Hi, for the visitor-guiding experiments our group needs a robot that people enjoy following. It should be a wheeled guide robot that looks like an orange dog off on a trip, with a screen for a face. It maps an exhibition hall, then leads visitors from point to point. It carries nothing. We'll build one a year ourselves, so plan on students doing the assembly and taking it apart often.

It lives indoors on hard floors, with 5 mm sills and ramps up to 1 in 12, and it must stay put on a ramp when stopped. Walking pace means 1 m/s. It has to go through an 800 mm door opening, turn round in a 1.6 m aisle, stay under 950 mm tall so people see over it, and weigh no more than 40 kg so two of us can load it. Visitors will lean on it: 60 N from any side at 750 mm height must not tip it over. It needs to notice feet and bags in front of it. I also want a stop button on the outside that cuts the drives without relying on software.

Plan for three hours per charge at 110 W average, from a 25.6 V supply, because that's what our chargers are for. We already have the 3D lidar (103 mm across, 72 high, 1/4-20 thread underneath, cable out of the side), which needs a clear view all round, and the 15.6 inch face display (356 x 224 x 9 mm). There's also a small touch monitor with VESA 75 holes that we want inside for debugging. The covers must come off without tools, with nothing to unplug, and the battery has to be easy to swap.

# The design

**What leaning visitors and ramps ask for**

The push sets the stance: 60 N at 750 mm is 45 N m. The ramp sets the drive. At the full 40 kg, 1 in 12 pulls back with 392 N × 0.083 = 33 N. Tipping is worst when the robot is light, so I check that at my 30 kg budget, and the drives at 40 kg.

**Turning in the aisle without hanging the wheels**

The dog is about 1 m long, so car-type steering won't turn it in 1.6 m. Two driven wheels, 420 mm apart, turn it on the spot.

A central axle with castors at both ends would sweep the smallest circle. But with castors 375 mm either way, the front pair stands 31 mm up the ramp when the axle reaches its foot. The driven wheels then hang about 16 mm in the air. So the axle goes forward, with two castors 375 mm behind it. The farthest corner of the rump is 698 mm from the turning centre, which makes a 1.40 m circle.

**Catching a push**

I estimate the centre of mass 104 mm behind the axle and 308 mm up. A forward push then meets only 294 N × 0.104 m = 31 N m, and the robot would fall on its face. Front castors would bring back the ramp problem. Instead, two 10 mm acetal skids hang 14 mm off the floor, 143 mm ahead of the axle. They land after about 6 degrees, and from there the robot resists 294 N × 0.215 m = 63 N m. At the foot of a 1 in 12 ramp they still clear by about 2 mm.

Sideways, the worst case is with both castors swung inward. The robot then resists 294 N × 0.175 m = 51 N m, but across a 1 in 12 ramp only 294 N × 0.149 m = 44 N m, and the push would tip it. So a side skid hangs from the tail rail outside each castor, also 14 mm off the floor. It lands after about 5 degrees. The tipping line then lies 219 mm from the centre of mass, less 26 mm for the ramp and 29 mm for the lean, which gives 294 N × 0.164 m = 48 N m. A lower skid would catch sooner, but it would rub when the robot meets a ramp askew. At 14 mm it clears by about 1 mm.

**Drive: torque, brakes and bearings**

Each side has a 24 V, 60 W gear motor, 25:1, giving 3.8 N m rated and 6 N m at the driver's current limit. On 200 mm wheels, 120 rpm is 1.26 m/s.

- Ramp: 33 N × 0.1 m / 2 = 1.6 N m per wheel.
- Sill: three quarters of the weight is on the driven wheels, 147 N each. Climbing 5 mm takes 147 N × 31 mm = 4.6 N m, within the peak.
- Holding: the 0.14 N m spring brake gives 3.5 N m at the wheel, or 70 N for the pair against 33 N.

Putting the wheel straight on the gearbox shaft would be simpler, but the gearbox's bearings would then carry the wheel's 147 N and every knock from a sill. I give the wheel its own 12 mm C45 axle in two 6001 bearings, in a milled 6061 block. The rim is dished, so the middle of the tyre falls between the centres of the two bearings. A 7.5 N m jaw coupling joins motor and axle. Each drive bolts up under the base plate and comes out whole from below.

**A frame that students can rearrange**

A welded frame would be stiff, but every moved sensor would mean new holes. I use 20 x 20 slotted aluminium profile with corner brackets and M5 screws. It stands on a 5 mm 5052 base plate that carries drives, castors and power units. The 3.8 kg battery hangs through this plate, which keeps its weight low. A 3 mm deck above carries computer, safety relay, fuses and control board, all screwed from above.

**Covers without wires**

If the display and lidar sat in the head, every opening would mean unplugging them. So both stay on the frame, and the head and the rear cover are empty shells. The trip theme makes the rear cover a rucksack, which hides the touch monitor.

The head lifts off over the lidar and holds by four magnets. The rucksack holds by six, with two tapered pegs to locate it. Notches in its sides leave the stop button and the switch plate free.

The display leans back 38 degrees, clamped at its edges between profile bars, behind a tinted window of 326 x 180 mm.

**What it sees**

The lidar stands on top. Its window starts at 797 mm, above the rucksack's 768 mm. A small 2D scanner between the paws covers the front at shin height, and a depth camera looks out through the nose.

**Making one**

One robot a year pays for no moulds.

- Body and head skins are 3 mm ABS sheet, laser cut. Each is flat or curved in one direction only, so simple forms do for hot bending. Glued angles back the main body seams.
- Paws, ears and rucksack are doubly curved, so they are nylon powder prints, mostly thin shells that are open on one side to let the powder out.
- The brackets of sensors and speaker are filament prints. The shell's supports lie on their section, so that the load runs along the layers.
- Metal plates are laser cut, with a few straight bends. Profiles are sawn square. The acetal skids are routed.
- The bearing blocks, motor flanges, hubs, axles and spacers are machined, and the base plate's edges are chamfered on a router.

**Power and the stop chain**

A bought 25.6 V, 15 Ah pack holds 384 Wh against 3 h × 110 W = 330 Wh. Both contacts of the stop button go to a safety relay. It drops the contactor, the driver's enable and the brakes without software, and needs a separate reset. A shunt regulator takes the energy that the motors feed back.

The main looms run in holders outside the posts, which leaves the battery's way up free. No wire goes to the head or the rucksack.

**Building and servicing**

Base plate, rails, posts and skids come first, then the drives, assembled on the bench, and the castors. Next are the power units, battery and deck, then the rim and the cross rails of the mast. The glued lower shell drops over the frame and is screwed down. Controls, monitor, sensors and display follow, then head and rucksack.

To change the battery, lift off both covers, unplug it, open two straps and pull it up by its handle. A hatch in the back opens over the converters. Ordinary screws would need a key, so two knurled hand screws hold it.

**Check against the brief**

- Height: met, 852 mm.
- Door: met, 709 mm over the ears, which leaves 45 mm a side.
- Aisle: met, 1.40 m circle.
- Mass: to be weighed. The budget is 30 kg, but adding up the pieces gives an estimate of 34.6 kg.
- Speed: met, 1.26 m/s at rated motor speed.
- Ramp: met by calculation for climbing and holding. The 2 mm at the front skids and the 1 mm at the side skids are tight, and must be measured on a ramp with the tyres loaded. If a skid rubs, its height and the push have to be worked out again.
- Sills: met by calculation, but only with peak torque.
- Push: to be tested. By calculation the skids hold a robot that already rests on them, at worst with 48 N m against 45, sideways across a ramp. But any push that starts a lean, steady or sudden, lands the robot on a skid with speed, and may still tip it there. Across a ramp at 30 kg, resistance falls from 44 to 35 N m on the way, so a steady 60 N brings about 5 N m × 0.09 rad = 0.5 J to the side skid. That can take only about 0.06 J, so the robot would tip. At the estimated 34.6 kg it resists 339 N × 0.149 m = 51 N m there and doesn't start to lean. So the finished robot must weigh at least 45 / (9.81 × 0.149) = 31 kg, if need be with ballast on the base plate. A forward push does start a lean, even at 34.6 kg: the robot resists only 339 N × 0.104 m = 35 N m, and 26 N m down a ramp. The energy this brings to the front skids is still to be calculated before release; if they can't take it, the battery must move rearward. Backward, with the castors swung forward on a ramp, it resists 294 N × 0.207 m = 61 N m.
- Three hours: to be tested; the pack has 16 per cent in hand when new.
- Supply, display and VESA 75 monitor: met, with a 25.6 V pack, a 356.8 x 224.8 mm seat for the display and holes at 75 x 75 mm.
- Lidar: met for a level view all round; whether its lowest beams clear the rucksack behind it is to be tested.
- Stop button: met, but it is on the left side only, 462 mm up.
- Covers: met for head, rucksack and hatch, which need no tools and have no plugs. Missed for the lower shell, which needs a key and is trapped by stop button, switches, monitor, camera and scanner: may it stay screwed?
- Battery swap: met, though both covers must come off.
- Feet and bags: missed for low things close in front. The camera sees the floor only from about 530 mm / tan 24° = 1.2 m on. A bag lower than the scanner's window, at 140 mm, can be missed closer in. A short-range depth sensor low in front must cover the floor from the paws to 1.2 m; its place, tilt and cable have to be worked out, and its view tested.

At 34.6 kg the castors lift at 339 N × 104 / 308 = 114 N of braking, just under the drives' 120 N peak, so a hard stop at full torque would rock it onto the front skids. Down a 1 in 12 ramp they lift at 9.81 × (104 / 308 − 0.083) = 2.5 m/s², so the control board's software must cap braking at 2 m/s²; stopping from 1 m/s then takes 0.25 m. One more weak spot remains: with a flat battery the brakes can't be released, so it must be pushed against about 70 N. That stays open: the release button needs a second feed from outside, which isn't in the model yet.

Release waits for the low depth sensor, which the model below still lacks, and for the energy calculation of a forward push.

design.py (build123d, millimetres) builds the pieces and their assembly, and ends with product, the parts list, where each made piece names the folder of its shop programs. Its other words: bodies: what moves as one, the first standing still; joins: how the copies of a body hold; joints: a tree, each at 0 in the pose drawn; holds_by: the pair that keeps a setting, or hand, or load; stops: copies that meet at the end of a range; rolls: how it runs on the floor; cables: drawn only; order: each copy with the way it comes from, and how far; show: about six seconds of the product at work; along: threaded on before the wire is fixed; yearly: how many are made in a year; spec: the ratings, loads, sizes and flows of such a product; drives: what moves each axis. Part 1 of 4:

FILE: design.py
import functools
import math
from collections import defaultdict

from build123d import *

# Dog-styled guide robot. It looks along -y, its left side is +x, and its front panel lies on y = 0.

# ---- Lower shell
SKIN = 3  # ABS sheet of all flat and bent panels
BODY_HALF = 270
BODY_LENGTH = 730
HEM = 50  # lower edge of the shell
RIM = 412
BACK_FROM = 400  # where the rim begins to fall
BACK_SLOPE = 6
BACK_SEAM, HATCH_GAP = 150, 0.5  # the back panel lifts out between two fixed strips
BACK_LAND, LAND_R, LAND_END = 382, 24, 176  # their flat front on the rim rail: its edge, its bend, and its outer end
BACK_START = 403  # front edge of the strips beside that land
HATCH_SCREWS, STRIP_SCREW = 200, 163
BACK_ANGLE_AT, BACK_ANGLE_LONG = 6, 205  # down the slope, under the seams
BACK_END_Z = 255
BACK_R = 130
HAUNCH_R = 170
ARCH = [(30, HEM, 25), (185, 134, 220), (535, HEM, 100)]  # corners (y, z, radius) of the wheel arch
RUMP_Y, RUMP_Z, RUMP_R = 735, 180, 95
RUMP_UNDER = 15  # flat of the rump's underside
RUMP_TAB = (680, 245)  # front and top of the lap on the side panel
SCANNER_SLOT = (48, 41)  # behind the scanner
ANGLE_LEG, ANGLE_TOP = 20, 375  # the angles behind the seams, and their top in the front corners

# ---- Paws
PAW_IN, PAW_WIDE = 114, 154
PAW_Z, PAW_HIGH, PAW_LONG = 193, 95, 158
PAW_R = 94
PAW_SHOULDER = 28  # round of the upper outer edge
PAW_SKIRT = 45  # the outer cheek hangs so much lower at the body
PAW_FLANGE = 12
PRINT_WALL = 2.5  # of the printed covers
PAD_X, PAD_TILT = 80, 36  # across the paw, and up its curve
PAD_BACK, PAD_FACE, PAD_RAISE = 80, 102, 3  # from the centre of the paw's curve
PAD_TOES = [(-38, 24, 30, 10, 20), (0, 46, 25, 10, 0), (38, 24, 30, 10, -20)]  # x, y, radius, stretch, turn
PAD_HEEL = (100, 86, 32, -14)  # wide, high, corner, centre
PAD_BORDER, PAD_ROUND = 9, 5

# ---- Collar
COLLAR_T, COLLAR_R, COLLAR_TURN = 4, 10, 92
COLLAR_LOW, COLLAR_WIDE = 368, 56
COLLAR_KNEE, COLLAR_KNEE_R = 110, 150  # where it begins to rise
COLLAR_END, COLLAR_RISE = 290, 64

# ---- Head
FACE_Y, FACE_Z, FACE_TILT = -65, 471, 38  # lower corners of the face, and its lean from upright
FACE_R, FACE_CROWN = 2000, 19
CHIN = 12  # the face reaches so far below those corners
CHEEK_X, CHEEK_LEAN = 280, 17.5  # outer face at the height of the face's lower corners
CHEEK_HEM = [(5, 424, 40), (105, 427, 150)]  # corners (y, z, radius) of the cheek's lower edge
HEAD_BACK, HEAD_BACK_Z = 296, 498
ROOF_Z = 752  # underside
WINDOW_W, WINDOW_H, WINDOW_S, WINDOW_R = 326, 180, 238, 38  # S: up the face
PANE_T, PANE_LAP = 2, 8
NOSE_W, NOSE_H, NOSE_S, NOSE_PROUD = 116, 54, 57, 10
NOSTRIL_W, NOSTRIL_H, NOSTRIL_R, NOSTRIL_LIP = 88, 36, 12, 1.5  # at the front of the nose; behind its lip it runs in level
NOSE_HOLE, NOSE_HOLE_S, NOSE_SPIGOT = (100, 39, 8), 42, 18  # in the face: its size, its lower edge, and the spigot's height
HEAD_FRAME_T, HEAD_FRAME_W = 8, 14
HEAD_FRAME_LOW = 570
FOOT_Y, FOOT_W, FOOT_REACH = 98, 24, (440, 475)
FOOT_LIP, FOOT_LIP_T, FOOT_PLAY = 10, 5, 0.5  # reaches down inside the rim rail
EAR_Y, EAR_Z, EAR_R = 218, 654, 75
EAR_WALL = 1.6
FLAP_Z, FLAP_APEX, FLAP_R, FLAP_T = 736, 30, 350, 6  # top, its distance from the cheek, its dome
FLAP_SADDLE = 36  # on the ear ball
FLAP_EDGE = [(-12, 56), (45, 73), (110, 55), (150, 20), (158, 0)]  # half outline: out, along

# ---- Rucksack: rows of (y, half width, top, fullness)
PACK_MID, PACK_BELLY = 520, 250  # height of the widest line, and where the round would close below
PACK_ROWS = [(298, 242, 728, 3.2), (302, 260, 743, 3.2), (312, 273, 755, 3.2), (330, 281, 764, 3.2), (365, 283, 768, 3.2), (430, 283, 764, 3),
             (500, 282, 748, 2.9), (560, 277, 720, 2.9), (610, 264, 686, 2.9), (645, 243, 650, 3), (666, 214, 618, 3), (677, 170, 586, 3)]
PACK_FLANGE, PACK_FLANGE_T, PACK_FLANGE_FROM, PACK_STUD = 42, 3, 10, 6
PACK_SEAM = 12  # width of the inner rib where the halves meet
SHOULDER_Z, SHOULDER_Y, SHOULDER_W, SHOULDER_PROUD = 663, (318, 570), 3, 1.5  # the seam along each shoulder
PACK_MAGNETS, PACK_FRONT_MAGNET = [(228, 500), (228, 585)], 309  # on the back strips, and over the tie rails
PACK_PEG, PEG_D, PEG_TIP, PEG_LONG = (236, 435), 12, 3, 14  # finds its hole from 5 aside, before the magnets land
PACK_FOOT_AT, PACK_FOOT = (165, 654), (20, 16)
NOTCH_X, NOTCH_PLAY = 219, 3  # over the stop box and the switch plate
LID_MID, LID_BELLY = 595, 500
LID_ROWS = [(455, 110, 680, 3.5), (475, 160, 712, 3.5), (520, 184, 728, 4), (580, 188, 724, 4), (640, 188, 706, 4), (700, 186, 676, 4), (732, 172, 648, 3.5), (745, 130, 626, 3.5)]
LID_FRONT, LID_WIDE, LID_CORNER = 546, 380, 80  # seen from above; its front edge ends on a land of 1.5
LID_LIP = 6  # glue face behind that edge

# ---- Sensors and displays
LIDAR_Y, LIDAR_Z, LIDAR_D, LIDAR_H = 228, 780, 103.3, 72
LIDAR_BANDS = (17, 57)  # lower and upper edge of its window
LIDAR_PINS, LIDAR_BOOT = 88.9, 57  # pin spacing, and radius at which its cable leaves
SCANNER_Y, SCANNER_Z, SCANNER_W, SCANNER_H = -29, 100, 50, 80
STOP_Y, STOP_Z, STOP_FACE, STOP_BOX, STOP_DEEP = 344, 462, 287, 68, 53
STOP_FIX = (40, 50)  # inserts in the back of the stop box
STOP_TRAVEL = 5
DISPLAY_W, DISPLAY_H, DISPLAY_T = 356, 224, 9
DISPLAY_PLAY = 0.8  # in all, across and up, between its two strips
STRIP_T, FOAM_TAPE = 15, (4, 140, 4)  # the tape on both faces of the display is squeezed by a quarter
DISPLAY_S, DISPLAY_DEEP = 128, 20  # lower edge up the face, and front of its strips behind FACE
BAR_S, BAR_LONG = 118, 160  # the bars that clamp the display
CLAMP_HOLES = (22, 137)  # along those bars
JOINT_BAR, JOINT_POST = (17, 52), (495, 528)  # screws of the joint plate: along the bar, and heights on the post
CAMERA_Y, CAMERA_Z, CAMERA_W, CAMERA_T, CAMERA_FIX = -41, 530, 90, 25, 45  # it looks 24 degrees down over the lip of the nose
CAMERA_EARS, CAMERA_GRIP = 114, 7  # screws of its bracket
CAMERA_PLAY = 1.5  # in the nose
SCANNER_FIX = 30
SCANNER_SHELF, SCANNER_TOWER_Y, SCANNER_TOWERS = 8, 42, 30
MONITOR_W, MONITOR_H, MONITOR_T, MONITOR_Z, MONITOR_BOSS = 320, 205, 16, 582, 4
VESA = 75  # VESA 75, M4
MONITOR_PLATE_H, MONITOR_PLATE_FIX = 120, 90
SPEAKER_AT, SPEAKER_SIZE, SPEAKER_T, SPEAKER_FIX = (110, 115, 480), 85, 55, 36
SPEAKER_SCREWS = (62, 86)  # x on the camera bar
RECEIVER_X, RECEIVER_BOX, RECEIVER_FIX = -40, (90, 38, 24), 106
INTERFACE_Z, INTERFACE_BOX, INTERFACE_FIX = 628, (58, 42, 24), 76
MOUNT_EARS, MOUNT_FLANGE, MOUNT_GRIP = 130, 5.5, 12  # lidar mount
MOUNT_INNER = 40  # two more screws under the lidar

# ---- Frame of 20 x 20 profile, slot 6
PROFILE, SLOT, LIP, CORE = 20, 6, 1.6, 4.2
PLATE_T = 3  # aluminium plates, and all feet that take M5 x 8
PLATE_R = 4  # inside of their bends
PRINTED_FOOT = 5  # feet that take M5 x 10
BASE_Z, BASE_T = 128, 5  # underside and thickness of the base plate
BASE_TOP = BASE_Z + BASE_T
BASE_CHAMFER = 0.3  # round its outline and openings, on both faces
BASE_WINDOWS = [(79, 73, 92, 76), (-75, 75, 64, 64), (0, 232, 236, 58), (0, 397, 110, 24), (0, 460, 40, 74), (66, 540, 52, 68), (0, 600, 172, 34)]  # x, y, wide, long
BASE_WINDOW_PAIRS = [(94, 143, 62, 48), (114, 330, 24, 100), (84, 460, 40, 74), (145, 560, 56, 40)]  # left and right
RAIL_TOP = BASE_TOP + PROFILE
RAIL_X = 145  # long rails, lower posts and mast
FRONT_Y, MAST_Y, UPRIGHT_Y, REAR_Y = 17, 265, 370, 390
TAIL_Y = 617
RIM_X, RIM_TOP = 253, RIM - PLATE_T
RIM_Z, RIM_UNDER = RIM_TOP - PROFILE / 2, RIM_TOP - PROFILE
MAST_TOP, MAST_RAILS, UPRIGHT_TOP = 746, (530, 600), 700
POST_X, POST_TOP = 184, 540
CAMERA_BAR_Z = POST_TOP - PROFILE / 2
BRACKET_LEG, BRACKET_HOLE, BRACKET_TAB = 28, 18, (4, 5.8, 1.5)
RAIL_SCREWS, CROSS_SCREW = (45, 135, 235, 440, 615), 110  # through the base plate
STAY_X, STAY_W, STAY_T, STAY_PAD, INSERT_D, INSERT_L = 245, 36, 14, 55, 6, 8  # the shell stands on the tail rail by these
SUPPORT_W, SUPPORT_DROP = 30, 35
SUPPORTS_SIDE, SUPPORT_FRONT = (45, 165, 270), 90
KEEPER_LONG, KEEPER_PITCH, KEEPER_TOP_X = 42, 22, 110
MAGNET_D, MAGNET_T = 20, 3
MAGNET_HOLE, PEG_HOLE, STRIKE_D, STRIKE_T = MAGNET_D + 3, PEG_D + 1, 34, 2  # in and under the back strips
CLEAR = {3: 3.4, 4: 4.5, 5: 5.5, 6: 6.6, 8: 9}  # clearance holes
CLINCH_HOLE, CLINCH_BODY = {4: 5.4, 5: 6.4}, {4: 7.9, 5: 8.7}
GROMMET_HOLE, GROMMET_BORE = 35, 28

# ---- Drive
AXLE_Y, WHEEL_D, WHEEL_W, TRACK = 185, 200, 50, 420
DRIVE_X = 147
CROSS_BARS = (FRONT_Y, AXLE_Y)
MOTOR_D, GEAR_L, CAN_L, BRAKE_L, ENCODER_L = 42, 39, 67, 24, 14
MOTOR_PILOT, MOTOR_PCD, MOTOR_SHAFT, MOTOR_SHAFT_L = 25, 35, 8, 22
MOTOR_FLAT, SET_SCREW_L = 3, 10
FLANGE_T = 6
BLOCK_W, BLOCK_UP, BLOCK_DOWN, BLOCK_END = 70, BASE_Z - WHEEL_D // 2, 26, 75
BLOCK_NOSE = 40  # its width round the bearings
BLOCK_FIX, BLOCK_BOLTS, DOWEL_DOWN = 27, (14, 28), 18
CHAMBER_D, CHAMBER_END, PASSAGE_D = 44, 45, 24
BEARING_ID, BEARING_OD, BEARING_W, SPACER_L, SPACER_D = 12, 28, 8, 6, 16  # 6001
BEARING_AT, BEARING_LAND, SPACER_BORE, SPACER_CHAMFER = 49, 17.1, 12.2, 0.4
CIRCLIP_AT = BEARING_AT + 2 * BEARING_W + SPACER_L
CIRCLIP_GROOVE, CIRCLIP_SLOT, CIRCLIP_T = 29.4, 1.3, 1.2  # DIN 472
COUPLING_D, COUPLING_AT, COUPLING_HUB, COUPLING_L = 30, 9, 11, 35
COLLAR_AT = COUPLING_AT + COUPLING_L  # the axle's collar
AXLE_FROM = COLLAR_AT - COUPLING_HUB + 0.5
HUB_AT, HUB_L, HUB_D, HUB_FLANGE_D, HUB_FLANGE_T, HUB_PCD = CIRCLIP_AT + SPACER_L, 18, 24, 58, 7, 44
HUB_PILOT = HUB_D - 0.1
AXLE_END, AXLE_PLAY, AXLE_PRESS = HUB_AT + HUB_L - 0.5, 0.03, 0.01
END_SCREW, END_CORE, END_THREAD, END_CAP_D = 4, 3.3, 9, 20
KEY_W, KEY_DEEP, KEY_HUB = 4, 2.5, 1.8  # DIN 6885 B, in keyways that are open at the axle's ends
COUPLING_KEY, WHEEL_KEY = 10, 16
WEB_T, RIM_D = 4, 150
CASTOR_Y, CASTOR_D, CASTOR_W, CASTOR_TRAIL = 560, 100, 32, 38
CASTOR_PLATE, CASTOR_FIX, M8_WASHER = (100, 85), (80, 60), (16, 8.4, 1.6)
M5_WASHER = (10, 5.3, 1)
SKID_T, SKID_Y, SKID_CLEAR, SKID_R, SKID_SCREWS = 10, 42, 14, 14, (25, 75)  # the skids land after 6 degrees of pitch
SIDE_SKID_X, SIDE_SKID_W, SIDE_SKID_PITCH = 246, 28, 14  # just outside the circle in which a castor swings

# ---- Supply and electronics
BATTERY_Y, BATTERY_BOX, BATTERY_Z = 330, (181, 77, 167), 73
HANDLE_LONG, HANDLE_HIGH, HANDLE_W, HANDLE_T = 120, 36, 16, 6
TRAY_T, TRAY_TAB, TRAY_LIP, TRAY_FIX = 2, 40, 66, (141, 111)
TRAY_HALF = BATTERY_BOX[1] / 2 + 0.5 + TRAY_T
TRAY_WALL_TOP = BASE_TOP - 6
STRAP_X, STRAP_W, STRAP_T, STRAP_LAP = 35, 25, 1.5, 100
DECK_Z, DECK_FLANGE, DECK_EAR, DECK_EAR_FOOT = 260, 35, 110, 60  # the ears lift the front screws clear of the computer
DECK_SCREWS = [(FRONT_Y, DECK_EAR - 10), (MAST_Y, DECK_FLANGE - 11)]  # y, and height over the underside
DECK_TOP = DECK_Z + PLATE_T
DRIVER_AT, DRIVER_BOX, DRIVER_FIX = (-75, 75), (100, 70, 28), (84, 54)
CONVERTER_Y, CONVERTER_PITCH, CONVERTER_BOX, CONVERTER_FIX = 460, 84, (74, 74, 32), (56, 0)
CONTACTOR_AT, CONTACTOR_BOX, CONTACTOR_FIX = (0, 555), (60, 40, 45), (44, 0)
REGULATOR_AT, REGULATOR_BOX, REGULATOR_FIX = (-66, 545), (36, 60, 24), (0, 44)
COMPUTER_AT, COMPUTER_BOX, COMPUTER_FIX = (-66, 105), (117, 112, 54), (VESA, VESA)
EAR_W, COMPUTER_STRAP_FIX = 16, 140  # all units on the deck are screwed from above, through ears or straps
FUSES_AT, FUSES_BOX, FUSES_FIX = (54, 222), (110, 40, 30), 126
RELAY_AT, RELAY_BOX, RELAY_FIX = (56, 260), (96, 22.5, 92), 112
HUB_USB_AT, HUB_USB_BOX, HUB_USB_FIX = (-70, 240), (80, 40, 22), 96
IMU_AT, IMU_BOX, IMU_FIX = (92, 34), (36, 30, 12), 52
BOARD_AT, BOARD_SIZE, BOARD_T, BOARD_FIX, BOARD_LIFT = (66, 101), (110, 90), 1.6, (100, 80), 10
BOARD_PLUGS = {"left encoder": (-36, 34), "right encoder": (-19, 34), "driver": (0, 34), "left brake": (16, 34), "right brake": (27, 34), "contactor": (38, 34),
               "supply": (46, 18), "relay": (46, 6), "release": (46, -9), "charging": (46, -23), "inertial": (-46, 14)}
BOARD_USB = (-20, -42)
BASE_GROMMETS = [(32, 138), (-32, 138), (0, 85)]
DECK_WINDOWS = [(*COMPUTER_AT, 98, 110), (*BOARD_AT, 84, 76), (-66, 199, 100, 28), (*FUSES_AT, 100, 26), (*HUB_USB_AT, 70, 26), (20, 32, 66, 28)]  # for air, and to save weight
DECK_GROMMETS = [(66, 174), (14, 174)]
SWITCH_PLATE = (315, REAR_Y + 10, 414, 544)  # y0, y1, z0, z1: it stands on the right rim, opposite the stop box
MAIN_SWITCH_AT, CHARGE_AT, RESET_AT, RELEASE_AT = (348, 472), (332, 526), (358, 526), (384, 526)  # y, z
SWITCH_BODY, SWITCH_DEEP, SWITCH_FRONT, SWITCH_FRONT_T, SWITCH_FIX, SWITCH_HOLE = 58, 50, 64, 6, (48, 48), 12  # cam switch, 48 x 48 fixing
SWITCH_SINK, SWITCH_SHAFT, SWITCH_TURN, KNOB_D, KNOB_GRIP, KNOB_H = 2.5, 8, 60, 38, 44, 26
PANEL_HOLE = 16.3
STOP_SCREWS, STOP_POST_SCREWS = (STOP_Y - 17, STOP_Y + 17), (432, 480)  # y on the rim, z on the post
HOLDERS_Z, OUTER_HOLDER_Z = (340, 480), 375  # cable holders on the mast
LOOM_Z = {1: 331, -1: 235}  # left and right loom, outside the posts, so that the battery lifts straight out


# ---------------------------------------------------------------- shared geometry
X, Y, Z = Vector(1, 0, 0), Vector(0, 1, 0), Vector(0, 0, 1)
STANDING = (Align.CENTER, Align.CENTER, Align.MIN)
HANGING = (Align.CENTER, Align.CENTER, Align.MAX)
FAR = 1000


def sin(degrees):
    return math.sin(math.radians(degrees))


def cos(degrees):
    return math.cos(math.radians(degrees))


def tan(degrees):
    return math.tan(math.radians(degrees))


FACE = Plane((0, FACE_Y, FACE_Z), X, (0, -cos(FACE_TILT), sin(FACE_TILT)))  # x across, y up the face, z out of it
CHEEK = Plane((CHEEK_X, 0, FACE_Z), Y, (cos(CHEEK_LEAN), 0, sin(CHEEK_LEAN)))  # outer face of the left cheek
BACK = Plane((0, BACK_FROM, RIM), X, (0, sin(BACK_SLOPE), cos(BACK_SLOPE)))  # top of the back panel
PACK_SPOTS = [BACK.location * Pos(side * x, y - BACK_FROM) for side in (1, -1) for x, y in PACK_MAGNETS]
PEG_SPOT = BACK.location * Pos(PACK_PEG[0], PACK_PEG[1] - BACK_FROM)


def outline(corners):
    """A polygon; a third number at a corner is its radius."""
    if sum(a[0] * b[1] - b[0] * a[1] for a, b in zip(corners, corners[1:] + corners[:1])) < 0:
        corners = corners[::-1]
    with BuildSketch() as flat:
        Polygon(*[corner[:2] for corner in corners], align=None)
        for x, y, *radius in corners:
            if radius:
                fillet(flat.vertices().sort_by_distance((x, y, 0))[0], radius[0])
    return flat.sketch


def both_sides(half):
    """Corners of the right half, from the bottom up, and their mirror image."""
    return half + [(-x, *rest) for x, *rest in reversed(half)]


def back_top(y):
    return RIM - (y - BACK_FROM) * tan(BACK_SLOPE)


def cheek_x(z, depth=0):
    return CHEEK_X - (z - FACE_Z) * tan(CHEEK_LEAN) - depth / cos(CHEEK_LEAN)


def on_cheek(y, z, *radius):
    """A point of the side view in the cheek's own plane."""
    return (y, (z - FACE_Z) / cos(CHEEK_LEAN), *radius)


def crown(x, depth=0):
    """How far the face stands out of FACE at x, so deep under its outside."""
    return FACE_CROWN - FACE_R + math.sqrt((FACE_R - depth) ** 2 - x * x)


def up_face(x, z, depth=0):
    """How far up the face the height z lies at x."""
    return (z - FACE_Z - crown(x, depth) * sin(FACE_TILT)) / cos(FACE_TILT)


def face_y(x, z, depth=0):
    return FACE.from_local_coords((x, up_face(x, z, depth), crown(x, depth))).Y


def crown_body(depth=0):
    """All that lies behind the face, in the face's coordinates."""
    return Solid.make_cylinder(FACE_R - depth, 2 * FAR, Plane((0, -FAR, FACE_CROWN - FACE_R), -Z, Y))


def soft_body(rows, mid, belly, inset=0):
    """A cushion along y through rows of (y, half width, top, fullness); with inset, the room inside it."""
    wires, last, sag = [], len(rows) - 1, (mid - belly) / max(row[1] for row in rows)
    for k, (y, half, top, full) in enumerate(rows):
        before, after = rows[max(k - 1, 0)], rows[min(k + 1, last)]
        widens, rises = [(after[i] - before[i]) / (after[0] - before[0]) for i in (1, 2)]
        low = mid - sag * half + inset * math.hypot(1, sag * widens)
        half, top = half - inset * math.hypot(1, widens), top - inset * math.hypot(1, rises)
        points = []
        for turn in range(-90, 270, 10):
            c, s = cos(turn), sin(turn)
            high = top - mid if s > 0 else mid - low
            reach = (abs(c) ** full + abs(s) ** full) ** (-1 / full)
            points.append(Vector(half * c * reach, y, mid + high * s * reach))
        wires.append(Wire([Edge.make_spline(points, periodic=True, parameters=list(range(len(points) + 1)))]))
    return Solid.make_loft(wires)


# ---------------------------------------------------------------- lower shell
def make_front_panel():
    with BuildPart() as panel:
        with BuildSketch():
            with Locations((0, HEM)):
                Rectangle(2 * BODY_HALF, RIM - HEM, align=(Align.CENTER, Align.MIN))
            with Locations((0, SCANNER_Z - SCANNER_SHELF - 2)):
                RectangleRounded(*SCANNER_SLOT, 1.5, align=(Align.CENTER, Align.MIN), mode=Mode.SUBTRACT)
        extrude(amount=SKIN)
    return panel.part


def make_side_panel():
    corners = [(SKIN, HEM), *ARCH, (BODY_LENGTH, HEM, HAUNCH_R), (BODY_LENGTH, back_top(BODY_LENGTH), BACK_R), (BACK_FROM, RIM), (SKIN, RIM)]
    with BuildPart() as panel:
        extrude(outline(corners), amount=SKIN)
    return panel.part


def abs_angle(length):
    with BuildPart() as angle:
        extrude(outline([(0, 0), (ANGLE_LEG, 0), (ANGLE_LEG, SKIN), (SKIN, SKIN), (SKIN, ANGLE_LEG), (0, ANGLE_LEG)]), amount=length)
    return angle.part


def make_corner_angle():
    """Backs the seam of front and side panel."""
    return abs_angle(ANGLE_TOP - HEM)


def make_back_angle():
    """Backs a seam of the back, or stiffens its middle."""
    return abs_angle(BACK_ANGLE_LONG)


def make_rump_angle():
    """Ties the back strips together."""
    return abs_angle(2 * (BODY_HALF - 2 * SKIN))


def back_section():
    """The back from the side: its land on the rim rail, its slope and its round."""
    knee = BACK_FROM - SKIN * tan(BACK_SLOPE / 2)
    return Plane.YZ * outline([(BACK_LAND, RIM), (BACK_FROM, RIM, LAND_R + SKIN), (BODY_LENGTH, back_top(BODY_LENGTH), BACK_R), (BODY_LENGTH, BACK_END_Z), (BODY_LENGTH - SKIN, BACK_END_Z),
                               (BODY_LENGTH - SKIN, back_top(BODY_LENGTH - SKIN) - SKIN / cos(BACK_SLOPE), BACK_R - SKIN), (knee, RIM_TOP, LAND_R), (BACK_LAND, RIM_TOP)])


def make_back_panel():
    """The hatch over converters, contactor and shunt regulator."""
    with BuildPart() as panel:
        extrude(back_section(), amount=BACK_SEAM - HATCH_GAP, both=True)
        with Locations(*[(x, y, RIM) for x, y in grid((0, REAR_Y), (HATCH_SCREWS, 0))]):
            Cylinder(CLEAR[5] / 2, 3 * SKIN, mode=Mode.SUBTRACT)
    return panel.part


def make_left_back_strip():
    with BuildPart() as strip:
        extrude(Pos(BACK_SEAM, 0) * back_section(), amount=BODY_HALF - SKIN - BACK_SEAM, dir=X)
        with Locations(BACK.location * Pos(LAND_END, BACK_START - BACK_FROM)):  # clears the stop post
            Box(FAR, FAR, 2 * PROFILE, align=(Align.MIN, Align.MAX, Align.CENTER), mode=Mode.SUBTRACT)
        with Locations((STRIP_SCREW, REAR_Y, RIM)):
            Cylinder(CLEAR[5] / 2, 3 * SKIN, mode=Mode.SUBTRACT)
        with Locations(*PACK_SPOTS[:len(PACK_MAGNETS)]):  # the rucksack's magnets and its peg drop in here
            Cylinder(MAGNET_HOLE / 2, 3 * SKIN, mode=Mode.SUBTRACT)
        with Locations(PEG_SPOT):
            Cylinder(PEG_HOLE / 2, 3 * SKIN, mode=Mode.SUBTRACT)
    return strip.part


def make_right_back_strip():
    with BuildPart() as strip:
        add(mirror(make_left_back_strip(), about=Plane.YZ, mode=Mode.PRIVATE))
    return strip.part


def make_rump():
    with BuildPart() as rump:
        with BuildSketch(Plane.YZ):
            with Locations((RUMP_Y - RUMP_R, RUMP_Z)):
                SlotCenterToCenter(2 * RUMP_R, 2 * RUMP_R)
                SlotCenterToCenter(2 * RUMP_R, 2 * (RUMP_R - SKIN), mode=Mode.SUBTRACT)
            with Locations((BODY_LENGTH, RUMP_Z)):
                Rectangle(FAR, FAR, align=(Align.MAX, Align.MIN), mode=Mode.SUBTRACT)
            with Locations((RUMP_Y - RUMP_UNDER, RUMP_Z)):
                Rectangle(FAR, FAR, align=(Align.MAX, Align.CENTER), mode=Mode.SUBTRACT)
        extrude(amount=BODY_HALF - 2 * SKIN, both=True)
    return rump.part


def make_rump_end():
    front, top = RUMP_TAB
    with BuildPart() as end:
        with BuildSketch():
            with BuildLine():
                Polyline((RUMP_Y, RUMP_Z + RUMP_R), (BODY_LENGTH, RUMP_Z + RUMP_R), (BODY_LENGTH, top), (front, top), (front, RUMP_Z - RUMP_R), (RUMP_Y, RUMP_Z - RUMP_R))
                ThreePointArc((RUMP_Y, RUMP_Z - RUMP_R), (RUMP_Y + RUMP_R, RUMP_Z), (RUMP_Y, RUMP_Z + RUMP_R))
            make_face()
        extrude(amount=SKIN)
    return end.part


PAW_CENTRE = (PAW_R - PAW_LONG, PAW_HIGH - PAW_R)  # y and z of the axis of the paw's curve


def paw_body(inset):
    """The left paw from its inner lower corner on the front panel; with inset, the room inside it."""
    side = [(0, -FAR), (0, PAW_HIGH - inset), (inset - PAW_LONG, PAW_HIGH - inset, PAW_R - inset), (inset - PAW_LONG, -FAR)]
    root = [(inset, -FAR), (PAW_WIDE - inset, -FAR), (PAW_WIDE - inset, PAW_HIGH - inset, PAW_SHOULDER - inset), (inset, PAW_HIGH - inset)]
    with BuildPart() as paw:
        extrude(Plane.YZ * outline(side), amount=PAW_WIDE)
        extrude(Plane.XZ * outline(root), amount=PAW_LONG + 1, mode=Mode.INTERSECT)
    return paw.part


def make_left_paw():
    opening = [(PAW_FLANGE, -FAR), (PAW_WIDE - PAW_FLANGE, -FAR), (PAW_WIDE - PAW_FLANGE, PAW_HIGH - PAW_FLANGE, PAW_SHOULDER - PAW_FLANGE), (PAW_FLANGE, PAW_HIGH - PAW_FLANGE)]
    skirt = [(0, 0), (0, -PAW_SKIRT), (-PAW_LONG / 2, -0.65 * PAW_SKIRT, 2 * PAW_R), (PRINT_WALL - PAW_LONG, -1), (PRINT_WALL - PAW_LONG, 0)]
    with BuildPart() as room:
        add(paw_body(PRINT_WALL))
        split(bisect_by=Plane.XZ.offset(PRINT_WALL))  # leaves a flange to glue on
    with BuildPart() as paw:
        add(paw_body(0))
        add(room.part, mode=Mode.SUBTRACT)
        extrude(Plane.XZ * outline(opening), amount=PRINT_WALL, mode=Mode.SUBTRACT)
        split(bisect_by=Plane.XY)
        extrude(Plane.YZ.offset(PAW_WIDE) * outline(skirt), amount=-PRINT_WALL)
    return paw.part


def make_right_paw():
    with BuildPart() as paw:
        add(mirror(make_left_paw(), about=Plane.YZ, mode=Mode.PRIVATE))
    return paw.part


def pad_cushions():
    wide, high, _, centre = PAD_HEEL
    with BuildSketch() as flat:
        with Locations((0, centre - 1.5 * PAD_BORDER)):
            SlotOverall(wide - 3.5 * PAD_BORDER, high - 5 * PAD_BORDER)
        for x, y, radius, long, turn in PAD_TOES:
            with Locations((x, y)):
                SlotCenterToCenter(long, 2 * (radius - PAD_BORDER) - long, 90 + turn)
    return flat.sketch


def make_paw_pad():
    """x is the axis of the paw's curve, z points out of the paw."""
    wide, high, corner, centre = PAD_HEEL
    with BuildPart() as pad:
        with BuildSketch(Plane.XY.offset(PAD_BACK)):
            with Locations((0, centre)):
                RectangleRounded(wide, high, corner)
            for x, y, radius, *_ in PAD_TOES:
                with Locations((x, y)):
                    Circle(radius)
        extrude(amount=PAD_FACE - PAD_BACK)
        fillet(pad.edges().group_by(Axis.Z)[-1], PAD_ROUND)
        extrude(Plane.XY.offset(PAD_FACE) * pad_cushions(), amount=PAD_RAISE)
        fillet(pad.edges().group_by(Axis.Z)[-1], PAD_RAISE - 0.5)
        extrude(Plane.XY.offset(PAD_BACK) * pad_cushions(), amount=PAD_FACE - PAD_BACK - PAD_RAISE, mode=Mode.SUBTRACT)  # hollow behind each cushion
        Cylinder(PAW_R, FAR, rotation=(0, 90, 0), mode=Mode.SUBTRACT)
    return pad.part


def collar_side():
    """Corners (y, z, radius) of the collar from the side, without its front."""
    slant = math.hypot(COLLAR_END - COLLAR_KNEE, COLLAR_RISE) / (COLLAR_END - COLLAR_KNEE)
    return [(COLLAR_KNEE, COLLAR_LOW, COLLAR_KNEE_R), (COLLAR_END, COLLAR_LOW + COLLAR_RISE),
            (COLLAR_END, COLLAR_LOW + COLLAR_RISE + COLLAR_WIDE * slant), (COLLAR_KNEE, COLLAR_LOW + COLLAR_WIDE, COLLAR_KNEE_R)]


def make_collar():
    def plan(out):
        radius = COLLAR_R + out
        corner = BODY_HALF + radius * tan(COLLAR_TURN / 2)
        return outline(both_sides([(corner, -out, radius), (corner + (HEAD_BACK + out) / tan(COLLAR_TURN), HEAD_BACK)]))

    side = [(-COLLAR_R, COLLAR_LOW), *collar_side(), (-COLLAR_R, COLLAR_LOW + COLLAR_WIDE)]
    with BuildPart() as collar:
        extrude(plan(COLLAR_T), amount=FAR)
        extrude(plan(0), amount=FAR, mode=Mode.SUBTRACT)
        extrude(Plane.YZ * outline(side), amount=FAR, both=True, mode=Mode.INTERSECT)
    return collar.part


# ---------------------------------------------------------------- head
ROOF_HALF = cheek_x(ROOF_Z)
CHIN_Z = FACE_Z - CHIN * cos(FACE_TILT) - SKIN * sin(FACE_TILT)
CHIN_HALF = cheek_x(CHIN_Z)


def face_outline():
    """The face seen square on, with its two openings."""
    top = up_face(ROOF_HALF, ROOF_Z)
    with BuildSketch() as flat:
        with BuildLine():
            Polyline((-ROOF_HALF, top), (-CHIN_HALF, -CHIN), (CHIN_HALF, -CHIN), (ROOF_HALF, top))
            ThreePointArc((ROOF_HALF, top), (0, up_face(0, ROOF_Z)), (-ROOF_HALF, top))
        make_face()
        with Locations((0, WINDOW_S)):
            RectangleRounded(WINDOW_W, WINDOW_H, WINDOW_R, mode=Mode.SUBTRACT)
        with Locations((0, NOSE_HOLE_S)):
            RectangleRounded(*NOSE_HOLE, align=(Align.CENTER, Align.MIN), mode=Mode.SUBTRACT)
    return flat.sketch


def make_face_panel():
    with BuildPart() as face:
        extrude(face_outline(), amount=2 * FACE_CROWN, both=True)
        add(crown_body(), mode=Mode.INTERSECT)
        add(crown_body(SKIN), mode=Mode.SUBTRACT)
    return face.part


def pane_outline():
    with BuildSketch() as flat:
        with Locations((0, WINDOW_S)):
            RectangleRounded(WINDOW_W + 2 * PANE_LAP, WINDOW_H + 2 * PANE_LAP, WINDOW_R + PANE_LAP)
    return flat.sketch


def make_window():
    with BuildPart() as pane:
        extrude(pane_outline(), amount=2 * FACE_CROWN)
        add(crown_body(SKIN), mode=Mode.INTERSECT)
        add(crown_body(SKIN + PANE_T), mode=Mode.SUBTRACT)
    return pane.part


NOSE = FACE.location * Pos(0, NOSE_S)


def make_nose():
    front, level_back = FACE_CROWN + NOSE_PROUD, Vector(0, sin(FACE_TILT), -cos(FACE_TILT))
    glass = Plane(NOSE.inverse() * Plane.XZ.offset(CAMERA_PLAY - CAMERA_Y).location * Pos(0, CAMERA_Z))
    with BuildPart() as nose:
        with BuildSketch():
            RectangleRounded(NOSE_W, NOSE_H, 8)
        extrude(amount=front)
        chamfer(nose.edges().group_by(Axis.Z)[-1], 1.5)
        add(crown_body(), mode=Mode.SUBTRACT)
        with BuildSketch(Plane.XY.offset(FACE_CROWN - 2)):  # spigot in the face's opening
            with Locations((0, NOSE_HOLE_S - NOSE_S + 0.3)):
                RectangleRounded(NOSE_HOLE[0] - 0.6, NOSE_SPIGOT, NOSE_HOLE[2], align=(Align.CENTER, Align.MIN))
            with Locations((0, (NOSE_PROUD - NOSTRIL_LIP) * tan(FACE_TILT))):
                RectangleRounded(NOSTRIL_W, NOSTRIL_H, NOSTRIL_R, mode=Mode.SUBTRACT)
        extrude(amount=SKIN)
        with BuildSketch(Plane.XY.offset(front - NOSTRIL_LIP)) as nostril:
            RectangleRounded(NOSTRIL_W, NOSTRIL_H, NOSTRIL_R)
        extrude(amount=NOSTRIL_LIP, mode=Mode.SUBTRACT)
        extrude(nostril.sketch, amount=front, dir=level_back, mode=Mode.SUBTRACT)  # along the camera's axis
        with BuildSketch(glass):  # room for the camera, open below so that the head lifts off
            with Locations((0, CAMERA_T / 2 + CAMERA_PLAY)):
                RectangleRounded(CAMERA_W + 2 * CAMERA_PLAY, 2 * CAMERA_T, CAMERA_T / 2, align=(Align.CENTER, Align.MAX))
        extrude(amount=-CAMERA_T, mode=Mode.SUBTRACT)
    return nose.part


def make_cheek():
    front = [(face_y(cheek_x(z), z, SKIN), z) for z in (ROOF_Z, CHIN_Z)]
    corners = [*front, *CHEEK_HEM, (HEAD_BACK, HEAD_BACK_Z), (HEAD_BACK, ROOF_Z)]
    with BuildPart() as cheek:
        extrude(outline([on_cheek(*corner) for corner in corners]), amount=SKIN)
    return cheek.part


def make_roof():
    front = face_y(ROOF_HALF, ROOF_Z)
    with BuildPart() as roof:
        with BuildSketch() as flat:
            with BuildLine():
                Polyline((ROOF_HALF, front), (ROOF_HALF, HEAD_BACK), (-ROOF_HALF, HEAD_BACK), (-ROOF_HALF, front))
                ThreePointArc((-ROOF_HALF, front), (0, face_y(0, ROOF_Z)), (ROOF_HALF, front))
            make_face()
            with Locations((0, LIDAR_Y)):
                Circle(LIDAR_D / 2 + 2, mode=Mode.SUBTRACT)
                with Locations((LIDAR_BOOT - 8, 0)):
                    SlotCenterToCenter(16, 16, mode=Mode.SUBTRACT)  # for the lidar's cable
        extrude(amount=SKIN)
    return roof.part


def make_head_back():
    with BuildPart() as back:
        extrude(outline(both_sides([(cheek_x(z, SKIN), z) for z in (HEAD_BACK_Z, ROOF_Z)])), amount=SKIN)
    return back.part


def make_left_head_frame():
    """Joins face, roof and back to the cheek from inside."""
    def front(z, behind):
        return on_cheek(face_y(cheek_x(z), z, SKIN) + behind / cos(FACE_TILT), z)

    inside, under, rear = CHEEK.offset(-SKIN), ROOF_Z - HEAD_FRAME_W, HEAD_BACK - SKIN
    corners = [front(HEAD_FRAME_LOW + 2 * HEAD_FRAME_W * sin(FACE_TILT), -HEAD_FRAME_W), front(HEAD_FRAME_LOW, HEAD_FRAME_W), (*front(under, HEAD_FRAME_W), 20), on_cheek(rear - HEAD_FRAME_W, under, 20),
               on_cheek(rear - HEAD_FRAME_W, HEAD_FRAME_LOW), on_cheek(rear, HEAD_FRAME_LOW), on_cheek(rear, ROOF_Z + HEAD_FRAME_W), front(ROOF_Z + HEAD_FRAME_W, -HEAD_FRAME_W)]
    with BuildPart() as frame:
        extrude(outline(corners), amount=-HEAD_FRAME_T)
        add(crown_body(SKIN).moved(inside.location.inverse() * FACE.location), mode=Mode.INTERSECT)
        split(bisect_by=Plane(inside.location.inverse() * Location((0, 0, ROOF_Z))), keep=Keep.BOTTOM)
    return frame.part


def make_right_head_frame():
    with BuildPart() as frame:
        add(mirror(make_left_head_frame(), about=Plane.XY, mode=Mode.PRIVATE))
    return frame.part


def make_head_foot():
    """Stands the cheek on the rim, over a magnet."""
    low, high = FOOT_REACH
    sole, inner, outer = RIM + MAGNET_T, RIM_X - PROFILE / 2, RIM_X + PROFILE / 2
    lip, tip = inner - FOOT_PLAY, RIM_TOP - FOOT_LIP
    section = [(lip - FOOT_LIP_T, low), (lip - FOOT_LIP_T, tip), (lip - 3, tip), (lip, tip + 5), (lip, sole), (outer, sole), (outer, low, 3),
               (cheek_x(low + 2, SKIN), low), (cheek_x(low + 2, SKIN), low + 2), (cheek_x(high, SKIN), high), (cheek_x(high, SKIN) - 4, high)]
    with BuildPart() as foot:
        extrude(Plane.XZ * outline(section), amount=FOOT_W / 2, both=True)
    return foot.part


def make_ear_ball():
    with BuildPart() as ball:
        Sphere(EAR_R, rotation=(0, 0, 90))
        Sphere(EAR_R - EAR_WALL, rotation=(0, 0, 90), mode=Mode.SUBTRACT)
        split(bisect_by=Plane.XY)
        with BuildSketch():  # flange to glue on
            Circle(EAR_R - 1)
            Circle(EAR_R - PAW_FLANGE, mode=Mode.SUBTRACT)
        extrude(amount=EAR_WALL)
    return ball.part


def make_ear_flap():
    """x runs out from the cheek, z = 0 is the top."""
    edge = FLAP_EDGE + [(x, -y) for x, y in reversed(FLAP_EDGE[:-1])]
    with BuildPart() as flap:
        with BuildSketch():
            with BuildLine():
                Spline(*edge)
                Line(edge[-1], edge[0])
            make_face()
        extrude(amount=EAR_R, both=True)
        with Locations((FLAP_APEX, 0, -FLAP_R)):
            Sphere(FLAP_R, rotation=(0, 90, 0), mode=Mode.INTERSECT)
            Sphere(FLAP_R - FLAP_T, rotation=(0, 90, 0), mode=Mode.SUBTRACT)
        split(bisect_by=Plane((0, 0, 0), Y, CHEEK.z_dir))
        with Locations((FLAP_APEX, 0, -FLAP_T / 2)):
            Cylinder(FLAP_SADDLE / 2, 2 * FLAP_T, align=HANGING)
        with Locations((cheek_x(EAR_Z) - cheek_x(FLAP_Z), 0, EAR_Z - FLAP_Z)):
            Sphere(EAR_R, rotation=(0, -90, 0), mode=Mode.SUBTRACT)
    return flap.part


# ---------------------------------------------------------------- rucksack
@functools.cache
def pack_body(inset=0):
    return soft_body(PACK_ROWS, PACK_MID, PACK_BELLY, inset)


@functools.cache
def pack_half():
    """The half on the +x side, open in front and below."""
    front, rear, sole = PACK_ROWS[0][0], PACK_ROWS[-1][0], BACK.offset(PACK_STUD)
    half_wide = PACK_ROWS[4][1]
    with BuildPart() as kept:  # what stays inside the wall: flange and rear wall
        with BuildSketch(sole):
            with Locations((0, PACK_FLANGE_FROM)):
                Rectangle(FAR, FAR, align=(Align.CENTER, Align.MIN))
            RectangleRounded(2 * (half_wide - PACK_FLANGE - 14), 2 * (rear - BACK_FROM - PACK_FLANGE), 90, mode=Mode.SUBTRACT)
        extrude(amount=PACK_FLANGE_T)
        with Locations((0, rear - PRINT_WALL, 0)):
            Box(FAR, FAR, 2 * FAR, align=(Align.CENTER, Align.MIN, Align.CENTER))
    rib = [(y, top - PACK_SEAM) for y, _, top, _ in PACK_ROWS[2:-2]] + [(rear - PACK_SEAM, PACK_ROWS[-1][2]), (rear - PACK_SEAM, 0), (FAR, 0), (FAR, FAR), (PACK_ROWS[2][0], FAR)]
    with BuildPart() as room:
        add(pack_body(PRINT_WALL))
        add(kept.part, mode=Mode.SUBTRACT)
        extrude(Plane.YZ * outline(rib), amount=PACK_FLANGE_T, both=True, mode=Mode.SUBTRACT)
        split(bisect_by=Plane.XZ.offset(-front - PRINT_WALL), keep=Keep.BOTTOM)
    stud, low, jamb = RAIL_X + KEEPER_PITCH, RIM + MAGNET_T, PACK_ROWS[0][1] - 2 * PACK_SEAM
    arm = [(stud - MAGNET_D / 2, low), (stud + MAGNET_D / 2, low), (jamb + PACK_SEAM, low + MAGNET_D), (jamb + PACK_SEAM, STOP_Z), (jamb, STOP_Z), (stud - MAGNET_D / 2, low + 2 * PACK_STUD)]
    with BuildPart() as seam:
        with Locations((0, SHOULDER_Y[0], SHOULDER_Z)):
            Box(FAR, SHOULDER_Y[1] - SHOULDER_Y[0], SHOULDER_W, align=(Align.MIN, Align.MIN, Align.CENTER))
        add(pack_body(-SHOULDER_PROUD), mode=Mode.INTERSECT)
    with BuildPart() as half:
        add(pack_body())
        add(seam.part)
        split(bisect_by=sole)
        add(room.part, mode=Mode.SUBTRACT)
        with BuildSketch(Plane.XZ.offset(-front + 1)):  # opening behind the head
            RectangleRounded(2 * jamb, 2 * (PACK_ROWS[0][2] - 2 * PACK_SEAM), 170)
        extrude(amount=-2 * PRINT_WALL, mode=Mode.SUBTRACT)
        split(bisect_by=Plane.YZ)
        with Locations(*PACK_SPOTS[:len(PACK_MAGNETS)]):  # studs for the magnets
            Cylinder(MAGNET_D / 2, PACK_STUD + PACK_FLANGE_T - 1, align=STANDING)
        with Locations(PEG_SPOT * Pos(0, 0, -SKIN)):
            Cylinder(PEG_D / 2, SKIN + PACK_STUD + 1, align=STANDING)
            Cone(PEG_TIP / 2, PEG_D / 2, PEG_LONG - SKIN, align=HANGING)
        extrude(Plane.XZ.offset(-front) * outline(arm), amount=-2 * PRINT_WALL)  # reaches in to the front magnet
        with Locations((stud, PACK_FRONT_MAGNET, low)):
            Cylinder(MAGNET_D / 2, 2 * PACK_STUD, align=STANDING)
    return half.part


def notched_half(front, rear, top):
    """The half on the +x side, with a notch from below over what stands between front and rear."""
    with BuildPart() as half:
        add(pack_half())
        with BuildSketch(Plane.YZ.offset(NOTCH_X)):
            with Locations((front - NOTCH_PLAY, top + NOTCH_PLAY)):
                RectangleRounded(rear - front + 2 * NOTCH_PLAY, 3 * STOP_BOX, 7, align=(Align.MIN, Align.MAX))
        extrude(amount=2 * STOP_DEEP, mode=Mode.SUBTRACT)
    return half.part


def make_left_pack_half():
    return notched_half(STOP_Y - STOP_BOX / 2, STOP_Y + STOP_BOX / 2, STOP_Z + STOP_BOX / 2)


def make_right_pack_half():
    """Its notch leaves the switch plate free."""
    front, rear, _, top = SWITCH_PLATE
    with BuildPart() as half:
        add(mirror(notched_half(front, rear, top), about=Plane.YZ, mode=Mode.PRIVATE))
    return half.part


def make_pack_foot():
    """Stands the rucksack's rear on the round of the back."""
    wide, long = PACK_FOOT
    round_from = (BODY_LENGTH - BACK_FROM) / cos(BACK_SLOPE) - BACK_R * tan(45 - BACK_SLOPE / 2)
    with BuildPart() as foot:
        with BuildSketch(Plane.YZ) as section:
            Rectangle(long, wide, align=(Align.CENTER, Align.MAX))
            with Locations((round_from + BACK_FROM - PACK_FOOT_AT[1], -PACK_STUD - BACK_R)):
                Circle(BACK_R, mode=Mode.SUBTRACT)
            fillet(section.vertices().sort_by(Axis.Y)[:2], 1.5)
        extrude(amount=wide / 2, both=True)
    return foot.part


def lid_plan(front):
    with BuildSketch() as flat:
        with Locations((0, front)):
            RectangleRounded(LID_WIDE, FAR, LID_CORNER, align=(Align.CENTER, Align.MIN))
    return flat.sketch


def make_pack_lid():
    with BuildPart() as room:
        add(soft_body(LID_ROWS, LID_MID, LID_BELLY, PRINT_WALL))
        split(bisect_by=Plane.XZ.offset(PRINT_WALL - LID_ROWS[-1][0]))
        extrude(lid_plan(LID_FRONT + LID_LIP), amount=FAR, mode=Mode.INTERSECT)
    with BuildPart() as lid:
        add(soft_body(LID_ROWS, LID_MID, LID_BELLY))
        add(room.part, mode=Mode.SUBTRACT)
        add(pack_body(), mode=Mode.SUBTRACT)
        extrude(lid_plan(LID_FRONT), amount=FAR, mode=Mode.INTERSECT)
    return lid.part


# ---------------------------------------------------------------- frame
def profile_section():
    """20 x 20, slot 6, core 4.2."""
    half, under = PROFILE / 2, PROFILE / 2 - LIP
    side = [(half, -half, 1.5), (half, -SLOT / 2), (under, -SLOT / 2), (under, -5.6), (6.7, -5.6), (3.9, -2.8), (3.9, 2.8), (6.7, 5.6), (under, 5.6), (under, SLOT / 2), (half, SLOT / 2)]
    with BuildSketch() as section:
        add(outline([(*((x, y), (-y, x), (-x, -y), (y, -x))[k], *radius) for k in range(4) for x, y, *radius in side]))
        Circle(CORE / 2, mode=Mode.SUBTRACT)
    return section.sketch


def profile_bar(length):
    with BuildPart() as bar:
        extrude(profile_section(), amount=length)
    return bar.part


def make_long_rail():
    return profile_bar(TAIL_Y - FRONT_Y + PROFILE)


def make_cross_bar():
    return profile_bar(2 * RAIL_X - PROFILE)


def make_lower_post():
    return profile_bar(RIM_UNDER - RAIL_TOP)


def make_mast_upright():
    return profile_bar(MAST_TOP - PROFILE - RAIL_TOP)


def make_top_rail():
    return profile_bar(2 * RAIL_X + PROFILE)


def make_rim_cross_rail():
    return profile_bar(2 * RIM_X + PROFILE)


def make_rim_side_rail():
    return profile_bar(REAR_Y - FRONT_Y - PROFILE)


def make_tie_rail():
    return profile_bar(REAR_Y - MAST_Y - PROFILE)


def make_rear_upright():
    return profile_bar(UPRIGHT_TOP - RIM_TOP)


def make_front_post():
    return profile_bar(POST_TOP - RIM_TOP)


def make_camera_bar():
    return profile_bar(2 * POST_X - PROFILE)


def make_display_bar():
    return profile_bar(BAR_LONG)


def drilled_bar(length, holes):
    """A bar with holes for M5 along its x, so far from its start."""
    with BuildPart() as bar:
        extrude(profile_section(), amount=length)
        with Locations(*[(0, 0, along) for along in holes]):
            Cylinder(CLEAR[5] / 2, 2 * PROFILE, rotation=(0, 90, 0), mode=Mode.SUBTRACT)
    return bar.part


def make_clamp_bar():
    return drilled_bar(BAR_LONG, CLAMP_HOLES)


TAIL_HALF = RIM_X + PROFILE / 2
TAIL_HOLES = [TAIL_HALF + side * x for x in (RAIL_X, STAY_X) for side in (1, -1)]


def make_tail_rail():
    """Lies across the long rails, and carries the rear of both side panels."""
    return drilled_bar(2 * TAIL_HALF, TAIL_HOLES)


def grid(at, pitch):
    """Corners of a hole pattern; a pitch of 0 gives one row."""
    return sorted({(at[0] + i * pitch[0] / 2, at[1] + j * pitch[1] / 2) for i in (-1, 1) for j in (-1, 1)})


def drilled(shape, holes):
    """A flat outline less its holes, given as {diameter: places}."""
    with BuildSketch() as flat:
        add(shape)
        for d, places in holes.items():
            with Locations(*places):
                Circle(d / 2, mode=Mode.SUBTRACT)
    return flat.sketch


CONVERTERS_AT = [(k * CONVERTER_PITCH, CONVERTER_Y) for k in (-1, 0, 1)]  # 5, 19 and 12 V
LONG_RAIL_SCREWS = [(side * RAIL_X, y) for side in (1, -1) for y in RAIL_SCREWS]
CROSS_BAR_SCREWS = [(side * CROSS_SCREW, y) for y in CROSS_BARS for side in (1, -1)]
BLOCK_SCREWS = [(side * (DRIVE_X + z), AXLE_Y + way * BLOCK_FIX) for side in (1, -1) for z in BLOCK_BOLTS for way in (1, -1)]
CASTOR_BOLTS = [at for side in (1, -1) for at in grid((side * RAIL_X, CASTOR_Y), CASTOR_FIX)]
BASE_CLINCH = grid((0, BATTERY_Y), TRAY_FIX) + grid((0, SCANNER_TOWER_Y), (SCANNER_TOWERS, 0))
BASE_UNIT_SCREWS = grid(DRIVER_AT, DRIVER_FIX) + grid(CONTACTOR_AT, CONTACTOR_FIX) + grid(REGULATOR_AT, REGULATOR_FIX) + [at for middle in CONVERTERS_AT for at in grid(middle, CONVERTER_FIX)]
DECK_UNITS = {"Fuse block": (FUSES_AT, FUSES_FIX), "Safety relay": (RELAY_AT, RELAY_FIX), "USB hub": (HUB_USB_AT, HUB_USB_FIX), "Inertial sensor": (IMU_AT, IMU_FIX)}
DECK_CLINCH = grid(COMPUTER_AT, (VESA, COMPUTER_STRAP_FIX)) + [at for middle, fix in DECK_UNITS.values() for at in grid(middle, (fix, 0))]


def windows(rows):
    """Openings from rows of (x, y, wide, long)."""
    with BuildSketch() as openings:
        for x, y, wide, long in rows:
            with Locations((x, y)):
                RectangleRounded(wide, long, 10)
    return openings.sketch

BASE_HOLES = {CLEAR[4]: BASE_UNIT_SCREWS, CLEAR[5]: LONG_RAIL_SCREWS + CROSS_BAR_SCREWS, CLINCH_HOLE[5]: BASE_CLINCH, CLEAR[6]: BLOCK_SCREWS, CLEAR[8]: CASTOR_BOLTS, GROMMET_HOLE: BASE_GROMMETS}


def base_outline():
    """The base plate from above, with its openings."""
    edge, tongue, tail = RAIL_X + PROFILE / 2 - 0.5, (TRACK - WHEEL_W) / 2 - 2, RAIL_X + CASTOR_PLATE[0] / 2 + 5
    front, rear, wing = FRONT_Y - PROFILE / 2, TAIL_Y + PROFILE / 2, CASTOR_PLATE[1] / 2 + 2
    near, far = AXLE_Y - BLOCK_W / 2 - 3, AXLE_Y + BLOCK_W / 2 + 3
    half = [(edge, front, 5), (edge, near, 10), (tongue, near, 5), (tongue, far, 5), (edge, far, 10),
            (edge, CASTOR_Y - wing, 10), (tail, CASTOR_Y - wing, 10), (tail, CASTOR_Y + wing, 10), (edge, CASTOR_Y + wing, 10), (edge, rear, 5)]
    with BuildSketch() as flat:
        add(outline(both_sides(half)))
        with Locations((0, BATTERY_Y)):  # the battery tray hangs through here, and the plate's edges stop the battery sideways
            RectangleRounded(BATTERY_BOX[0] + 2, 2 * (TRAY_HALF + STRAP_T + 1), 1.5, mode=Mode.SUBTRACT)
        add(windows(BASE_WINDOWS + both_sides(BASE_WINDOW_PAIRS)), mode=Mode.SUBTRACT)  # save weight, and let cool air in
    return flat.sketch


def make_base_plate():
    with BuildPart() as plate:
        extrude(base_outline(), amount=BASE_T)
        chamfer(plate.edges().filter_by(Plane.XY), BASE_CHAMFER)
        for d, places in BASE_HOLES.items():
            with Locations(*places):
                Cylinder(d / 2, 3 * BASE_T, mode=Mode.SUBTRACT)
    return plate.part


def skid_outline():
    front, rear, heel = SKID_SCREWS[0] - 15, SKID_SCREWS[1] + 15, SKID_Y + SKID_R
    tip = SKID_CLEAR - SKID_R * (1 / sin(45) - 1)  # where its two slopes of 45 degrees meet
    corners = [(front, RAIL_TOP, 5), (front, tip + SKID_Y - front, 20), (SKID_Y, tip, SKID_R), (heel + SKID_R, tip + 2 * SKID_R, 20), (rear, BASE_Z), (rear, RAIL_TOP, 5)]
    window = [(front + 15, BASE_Z - 5, 6), (front + 15, HEM, 6), (heel, HEM, 6), (rear - 18, BASE_Z - 5, 6)]
    with BuildSketch() as flat:
        add(outline(corners))
        add(outline(window), mode=Mode.SUBTRACT)
    return flat.sketch


SKID_HOLES = [(y, RAIL_TOP - PROFILE / 2) for y in SKID_SCREWS]


def make_skid():
    """Hangs on the outside of a long rail, just clear of the floor, and catches the robot when it pitches forward."""
    with BuildPart() as skid:
        extrude(skid_outline(), amount=SKID_T)
        with Locations(*SKID_HOLES):
            Hole(CLEAR[5] / 2)
    return skid.part


def make_side_skid():
    """Hangs from the tail rail outside a castor, and catches the robot when it tips sideways."""
    half, top = SIDE_SKID_W / 2, RAIL_TOP + PROFILE - 2
    shape = outline(both_sides([(half, SKID_CLEAR, 8), (half, top, 3)]))
    with BuildPart() as side_skid:
        extrude(drilled(shape, {CLEAR[5]: grid((0, RAIL_TOP + PROFILE / 2), (SIDE_SKID_PITCH, 0))}), amount=SKID_T)
    return side_skid.part


DECK_HOLES = {CLEAR[3]: grid(BOARD_AT, BOARD_FIX), CLINCH_HOLE[4]: DECK_CLINCH, GROMMET_HOLE: DECK_GROMMETS}
DECK_HALF, DECK_FROM, DECK_TO = RAIL_X - PROFILE / 2, FRONT_Y - PROFILE / 2, MAST_Y + PROFILE / 2


DECK_EDGE = [(DECK_FROM, DECK_EAR, 5), (DECK_FROM + PROFILE, DECK_EAR, 5), (DECK_EAR_FOOT, DECK_FLANGE, 10), (DECK_TO, DECK_FLANGE, 5)]  # top of the flanges


def make_deck():
    section = both_sides([(DECK_HALF, 0, PLATE_R + PLATE_T), (DECK_HALF, DECK_EAR), (DECK_HALF - PLATE_T, DECK_EAR), (DECK_HALF - PLATE_T, PLATE_T, PLATE_R)])
    with BuildPart() as deck:
        extrude(Plane.XZ.offset(-DECK_TO) * outline(section), amount=DECK_TO - DECK_FROM)
        extrude(Plane.YZ * outline([(DECK_TO, 0), (DECK_FROM, 0), *DECK_EDGE]), amount=RAIL_X, both=True, mode=Mode.INTERSECT)
        extrude(windows(DECK_WINDOWS), amount=PLATE_T, mode=Mode.SUBTRACT)
        for d, places in DECK_HOLES.items():
            with Locations(*places):
                Cylinder(d / 2, 3 * PLATE_T, mode=Mode.SUBTRACT)
        with Locations(*[(0, y, z) for y, z in DECK_SCREWS]):
            Cylinder(CLEAR[5] / 2, 2 * RAIL_X, rotation=(0, 90, 0), mode=Mode.SUBTRACT)
    return deck.part


def make_computer_strap():
    """Goes under the computer, on two holes of its VESA 75 pattern, and stands out at both ends."""
    with BuildPart() as strap:
        with BuildSketch():
            RectangleRounded(EAR_W, COMPUTER_STRAP_FIX + EAR_W, 3)
            with Locations(*grid((0, 0), (0, VESA)), *grid((0, 0), (0, COMPUTER_STRAP_FIX))):
                Circle(CLEAR[4] / 2, mode=Mode.SUBTRACT)
        extrude(amount=PLATE_T)
    return strap.part


def make_battery_tray():
    floor, inner = BATTERY_Z - TRAY_T, TRAY_HALF - TRAY_T
    section = both_sides([(TRAY_HALF, floor, 2 * TRAY_T), (TRAY_HALF, BASE_TOP, TRAY_T), (TRAY_LIP, BASE_TOP), (TRAY_LIP, BASE_TOP + TRAY_T), (inner, BASE_TOP + TRAY_T, 2 * TRAY_T), (inner, BATTERY_Z, TRAY_T)])
    with BuildPart() as tray:
        extrude(Plane.YZ * outline(section), amount=BATTERY_BOX[0] / 2 - 0.5, both=True)
        with Locations((0, 0, TRAY_WALL_TOP)):  # the straps pass between the four tabs
            Box(BATTERY_BOX[0] - 2 * TRAY_TAB, FAR, FAR, align=STANDING, mode=Mode.SUBTRACT)
        with Locations(*[(x, y, BASE_TOP) for x, y in grid((0, 0), TRAY_FIX)]):
            Cylinder(CLEAR[5] / 2, 4 * TRAY_T, mode=Mode.SUBTRACT)
    return tray.part


def display_point(along, deep):
    """y and z of a point so far along the display's bars and so deep behind FACE."""
    point = FACE.from_local_coords((0, BAR_S + along, -deep))
    return point.Y, point.Z


BAR_DEEP = DISPLAY_DEEP + STRIP_T + PROFILE / 2  # middle of the bar behind the display
JOINT_HOLES = [(FRONT_Y, z) for z in JOINT_POST] + [display_point(along, BAR_DEEP) for along in JOINT_BAR]


def make_joint_plate():
    low, knee, _, high = [Vector(*hole) for hole in JOINT_HOLES]
    half, along, out = PROFILE / 2, Vector(sin(FACE_TILT), cos(FACE_TILT)), Vector(-cos(FACE_TILT), sin(FACE_TILT))
    corners = [low + Vector(-half, -half), low + Vector(half, -half), high + (along - out) * half, high + (along + out) * half, knee + Vector(-half, half)]
    with BuildPart() as plate:
        extrude(drilled(outline([(corner.X, corner.Y, 5) for corner in corners]), {CLEAR[5]: JOINT_HOLES}), amount=PLATE_T)
    return plate.part
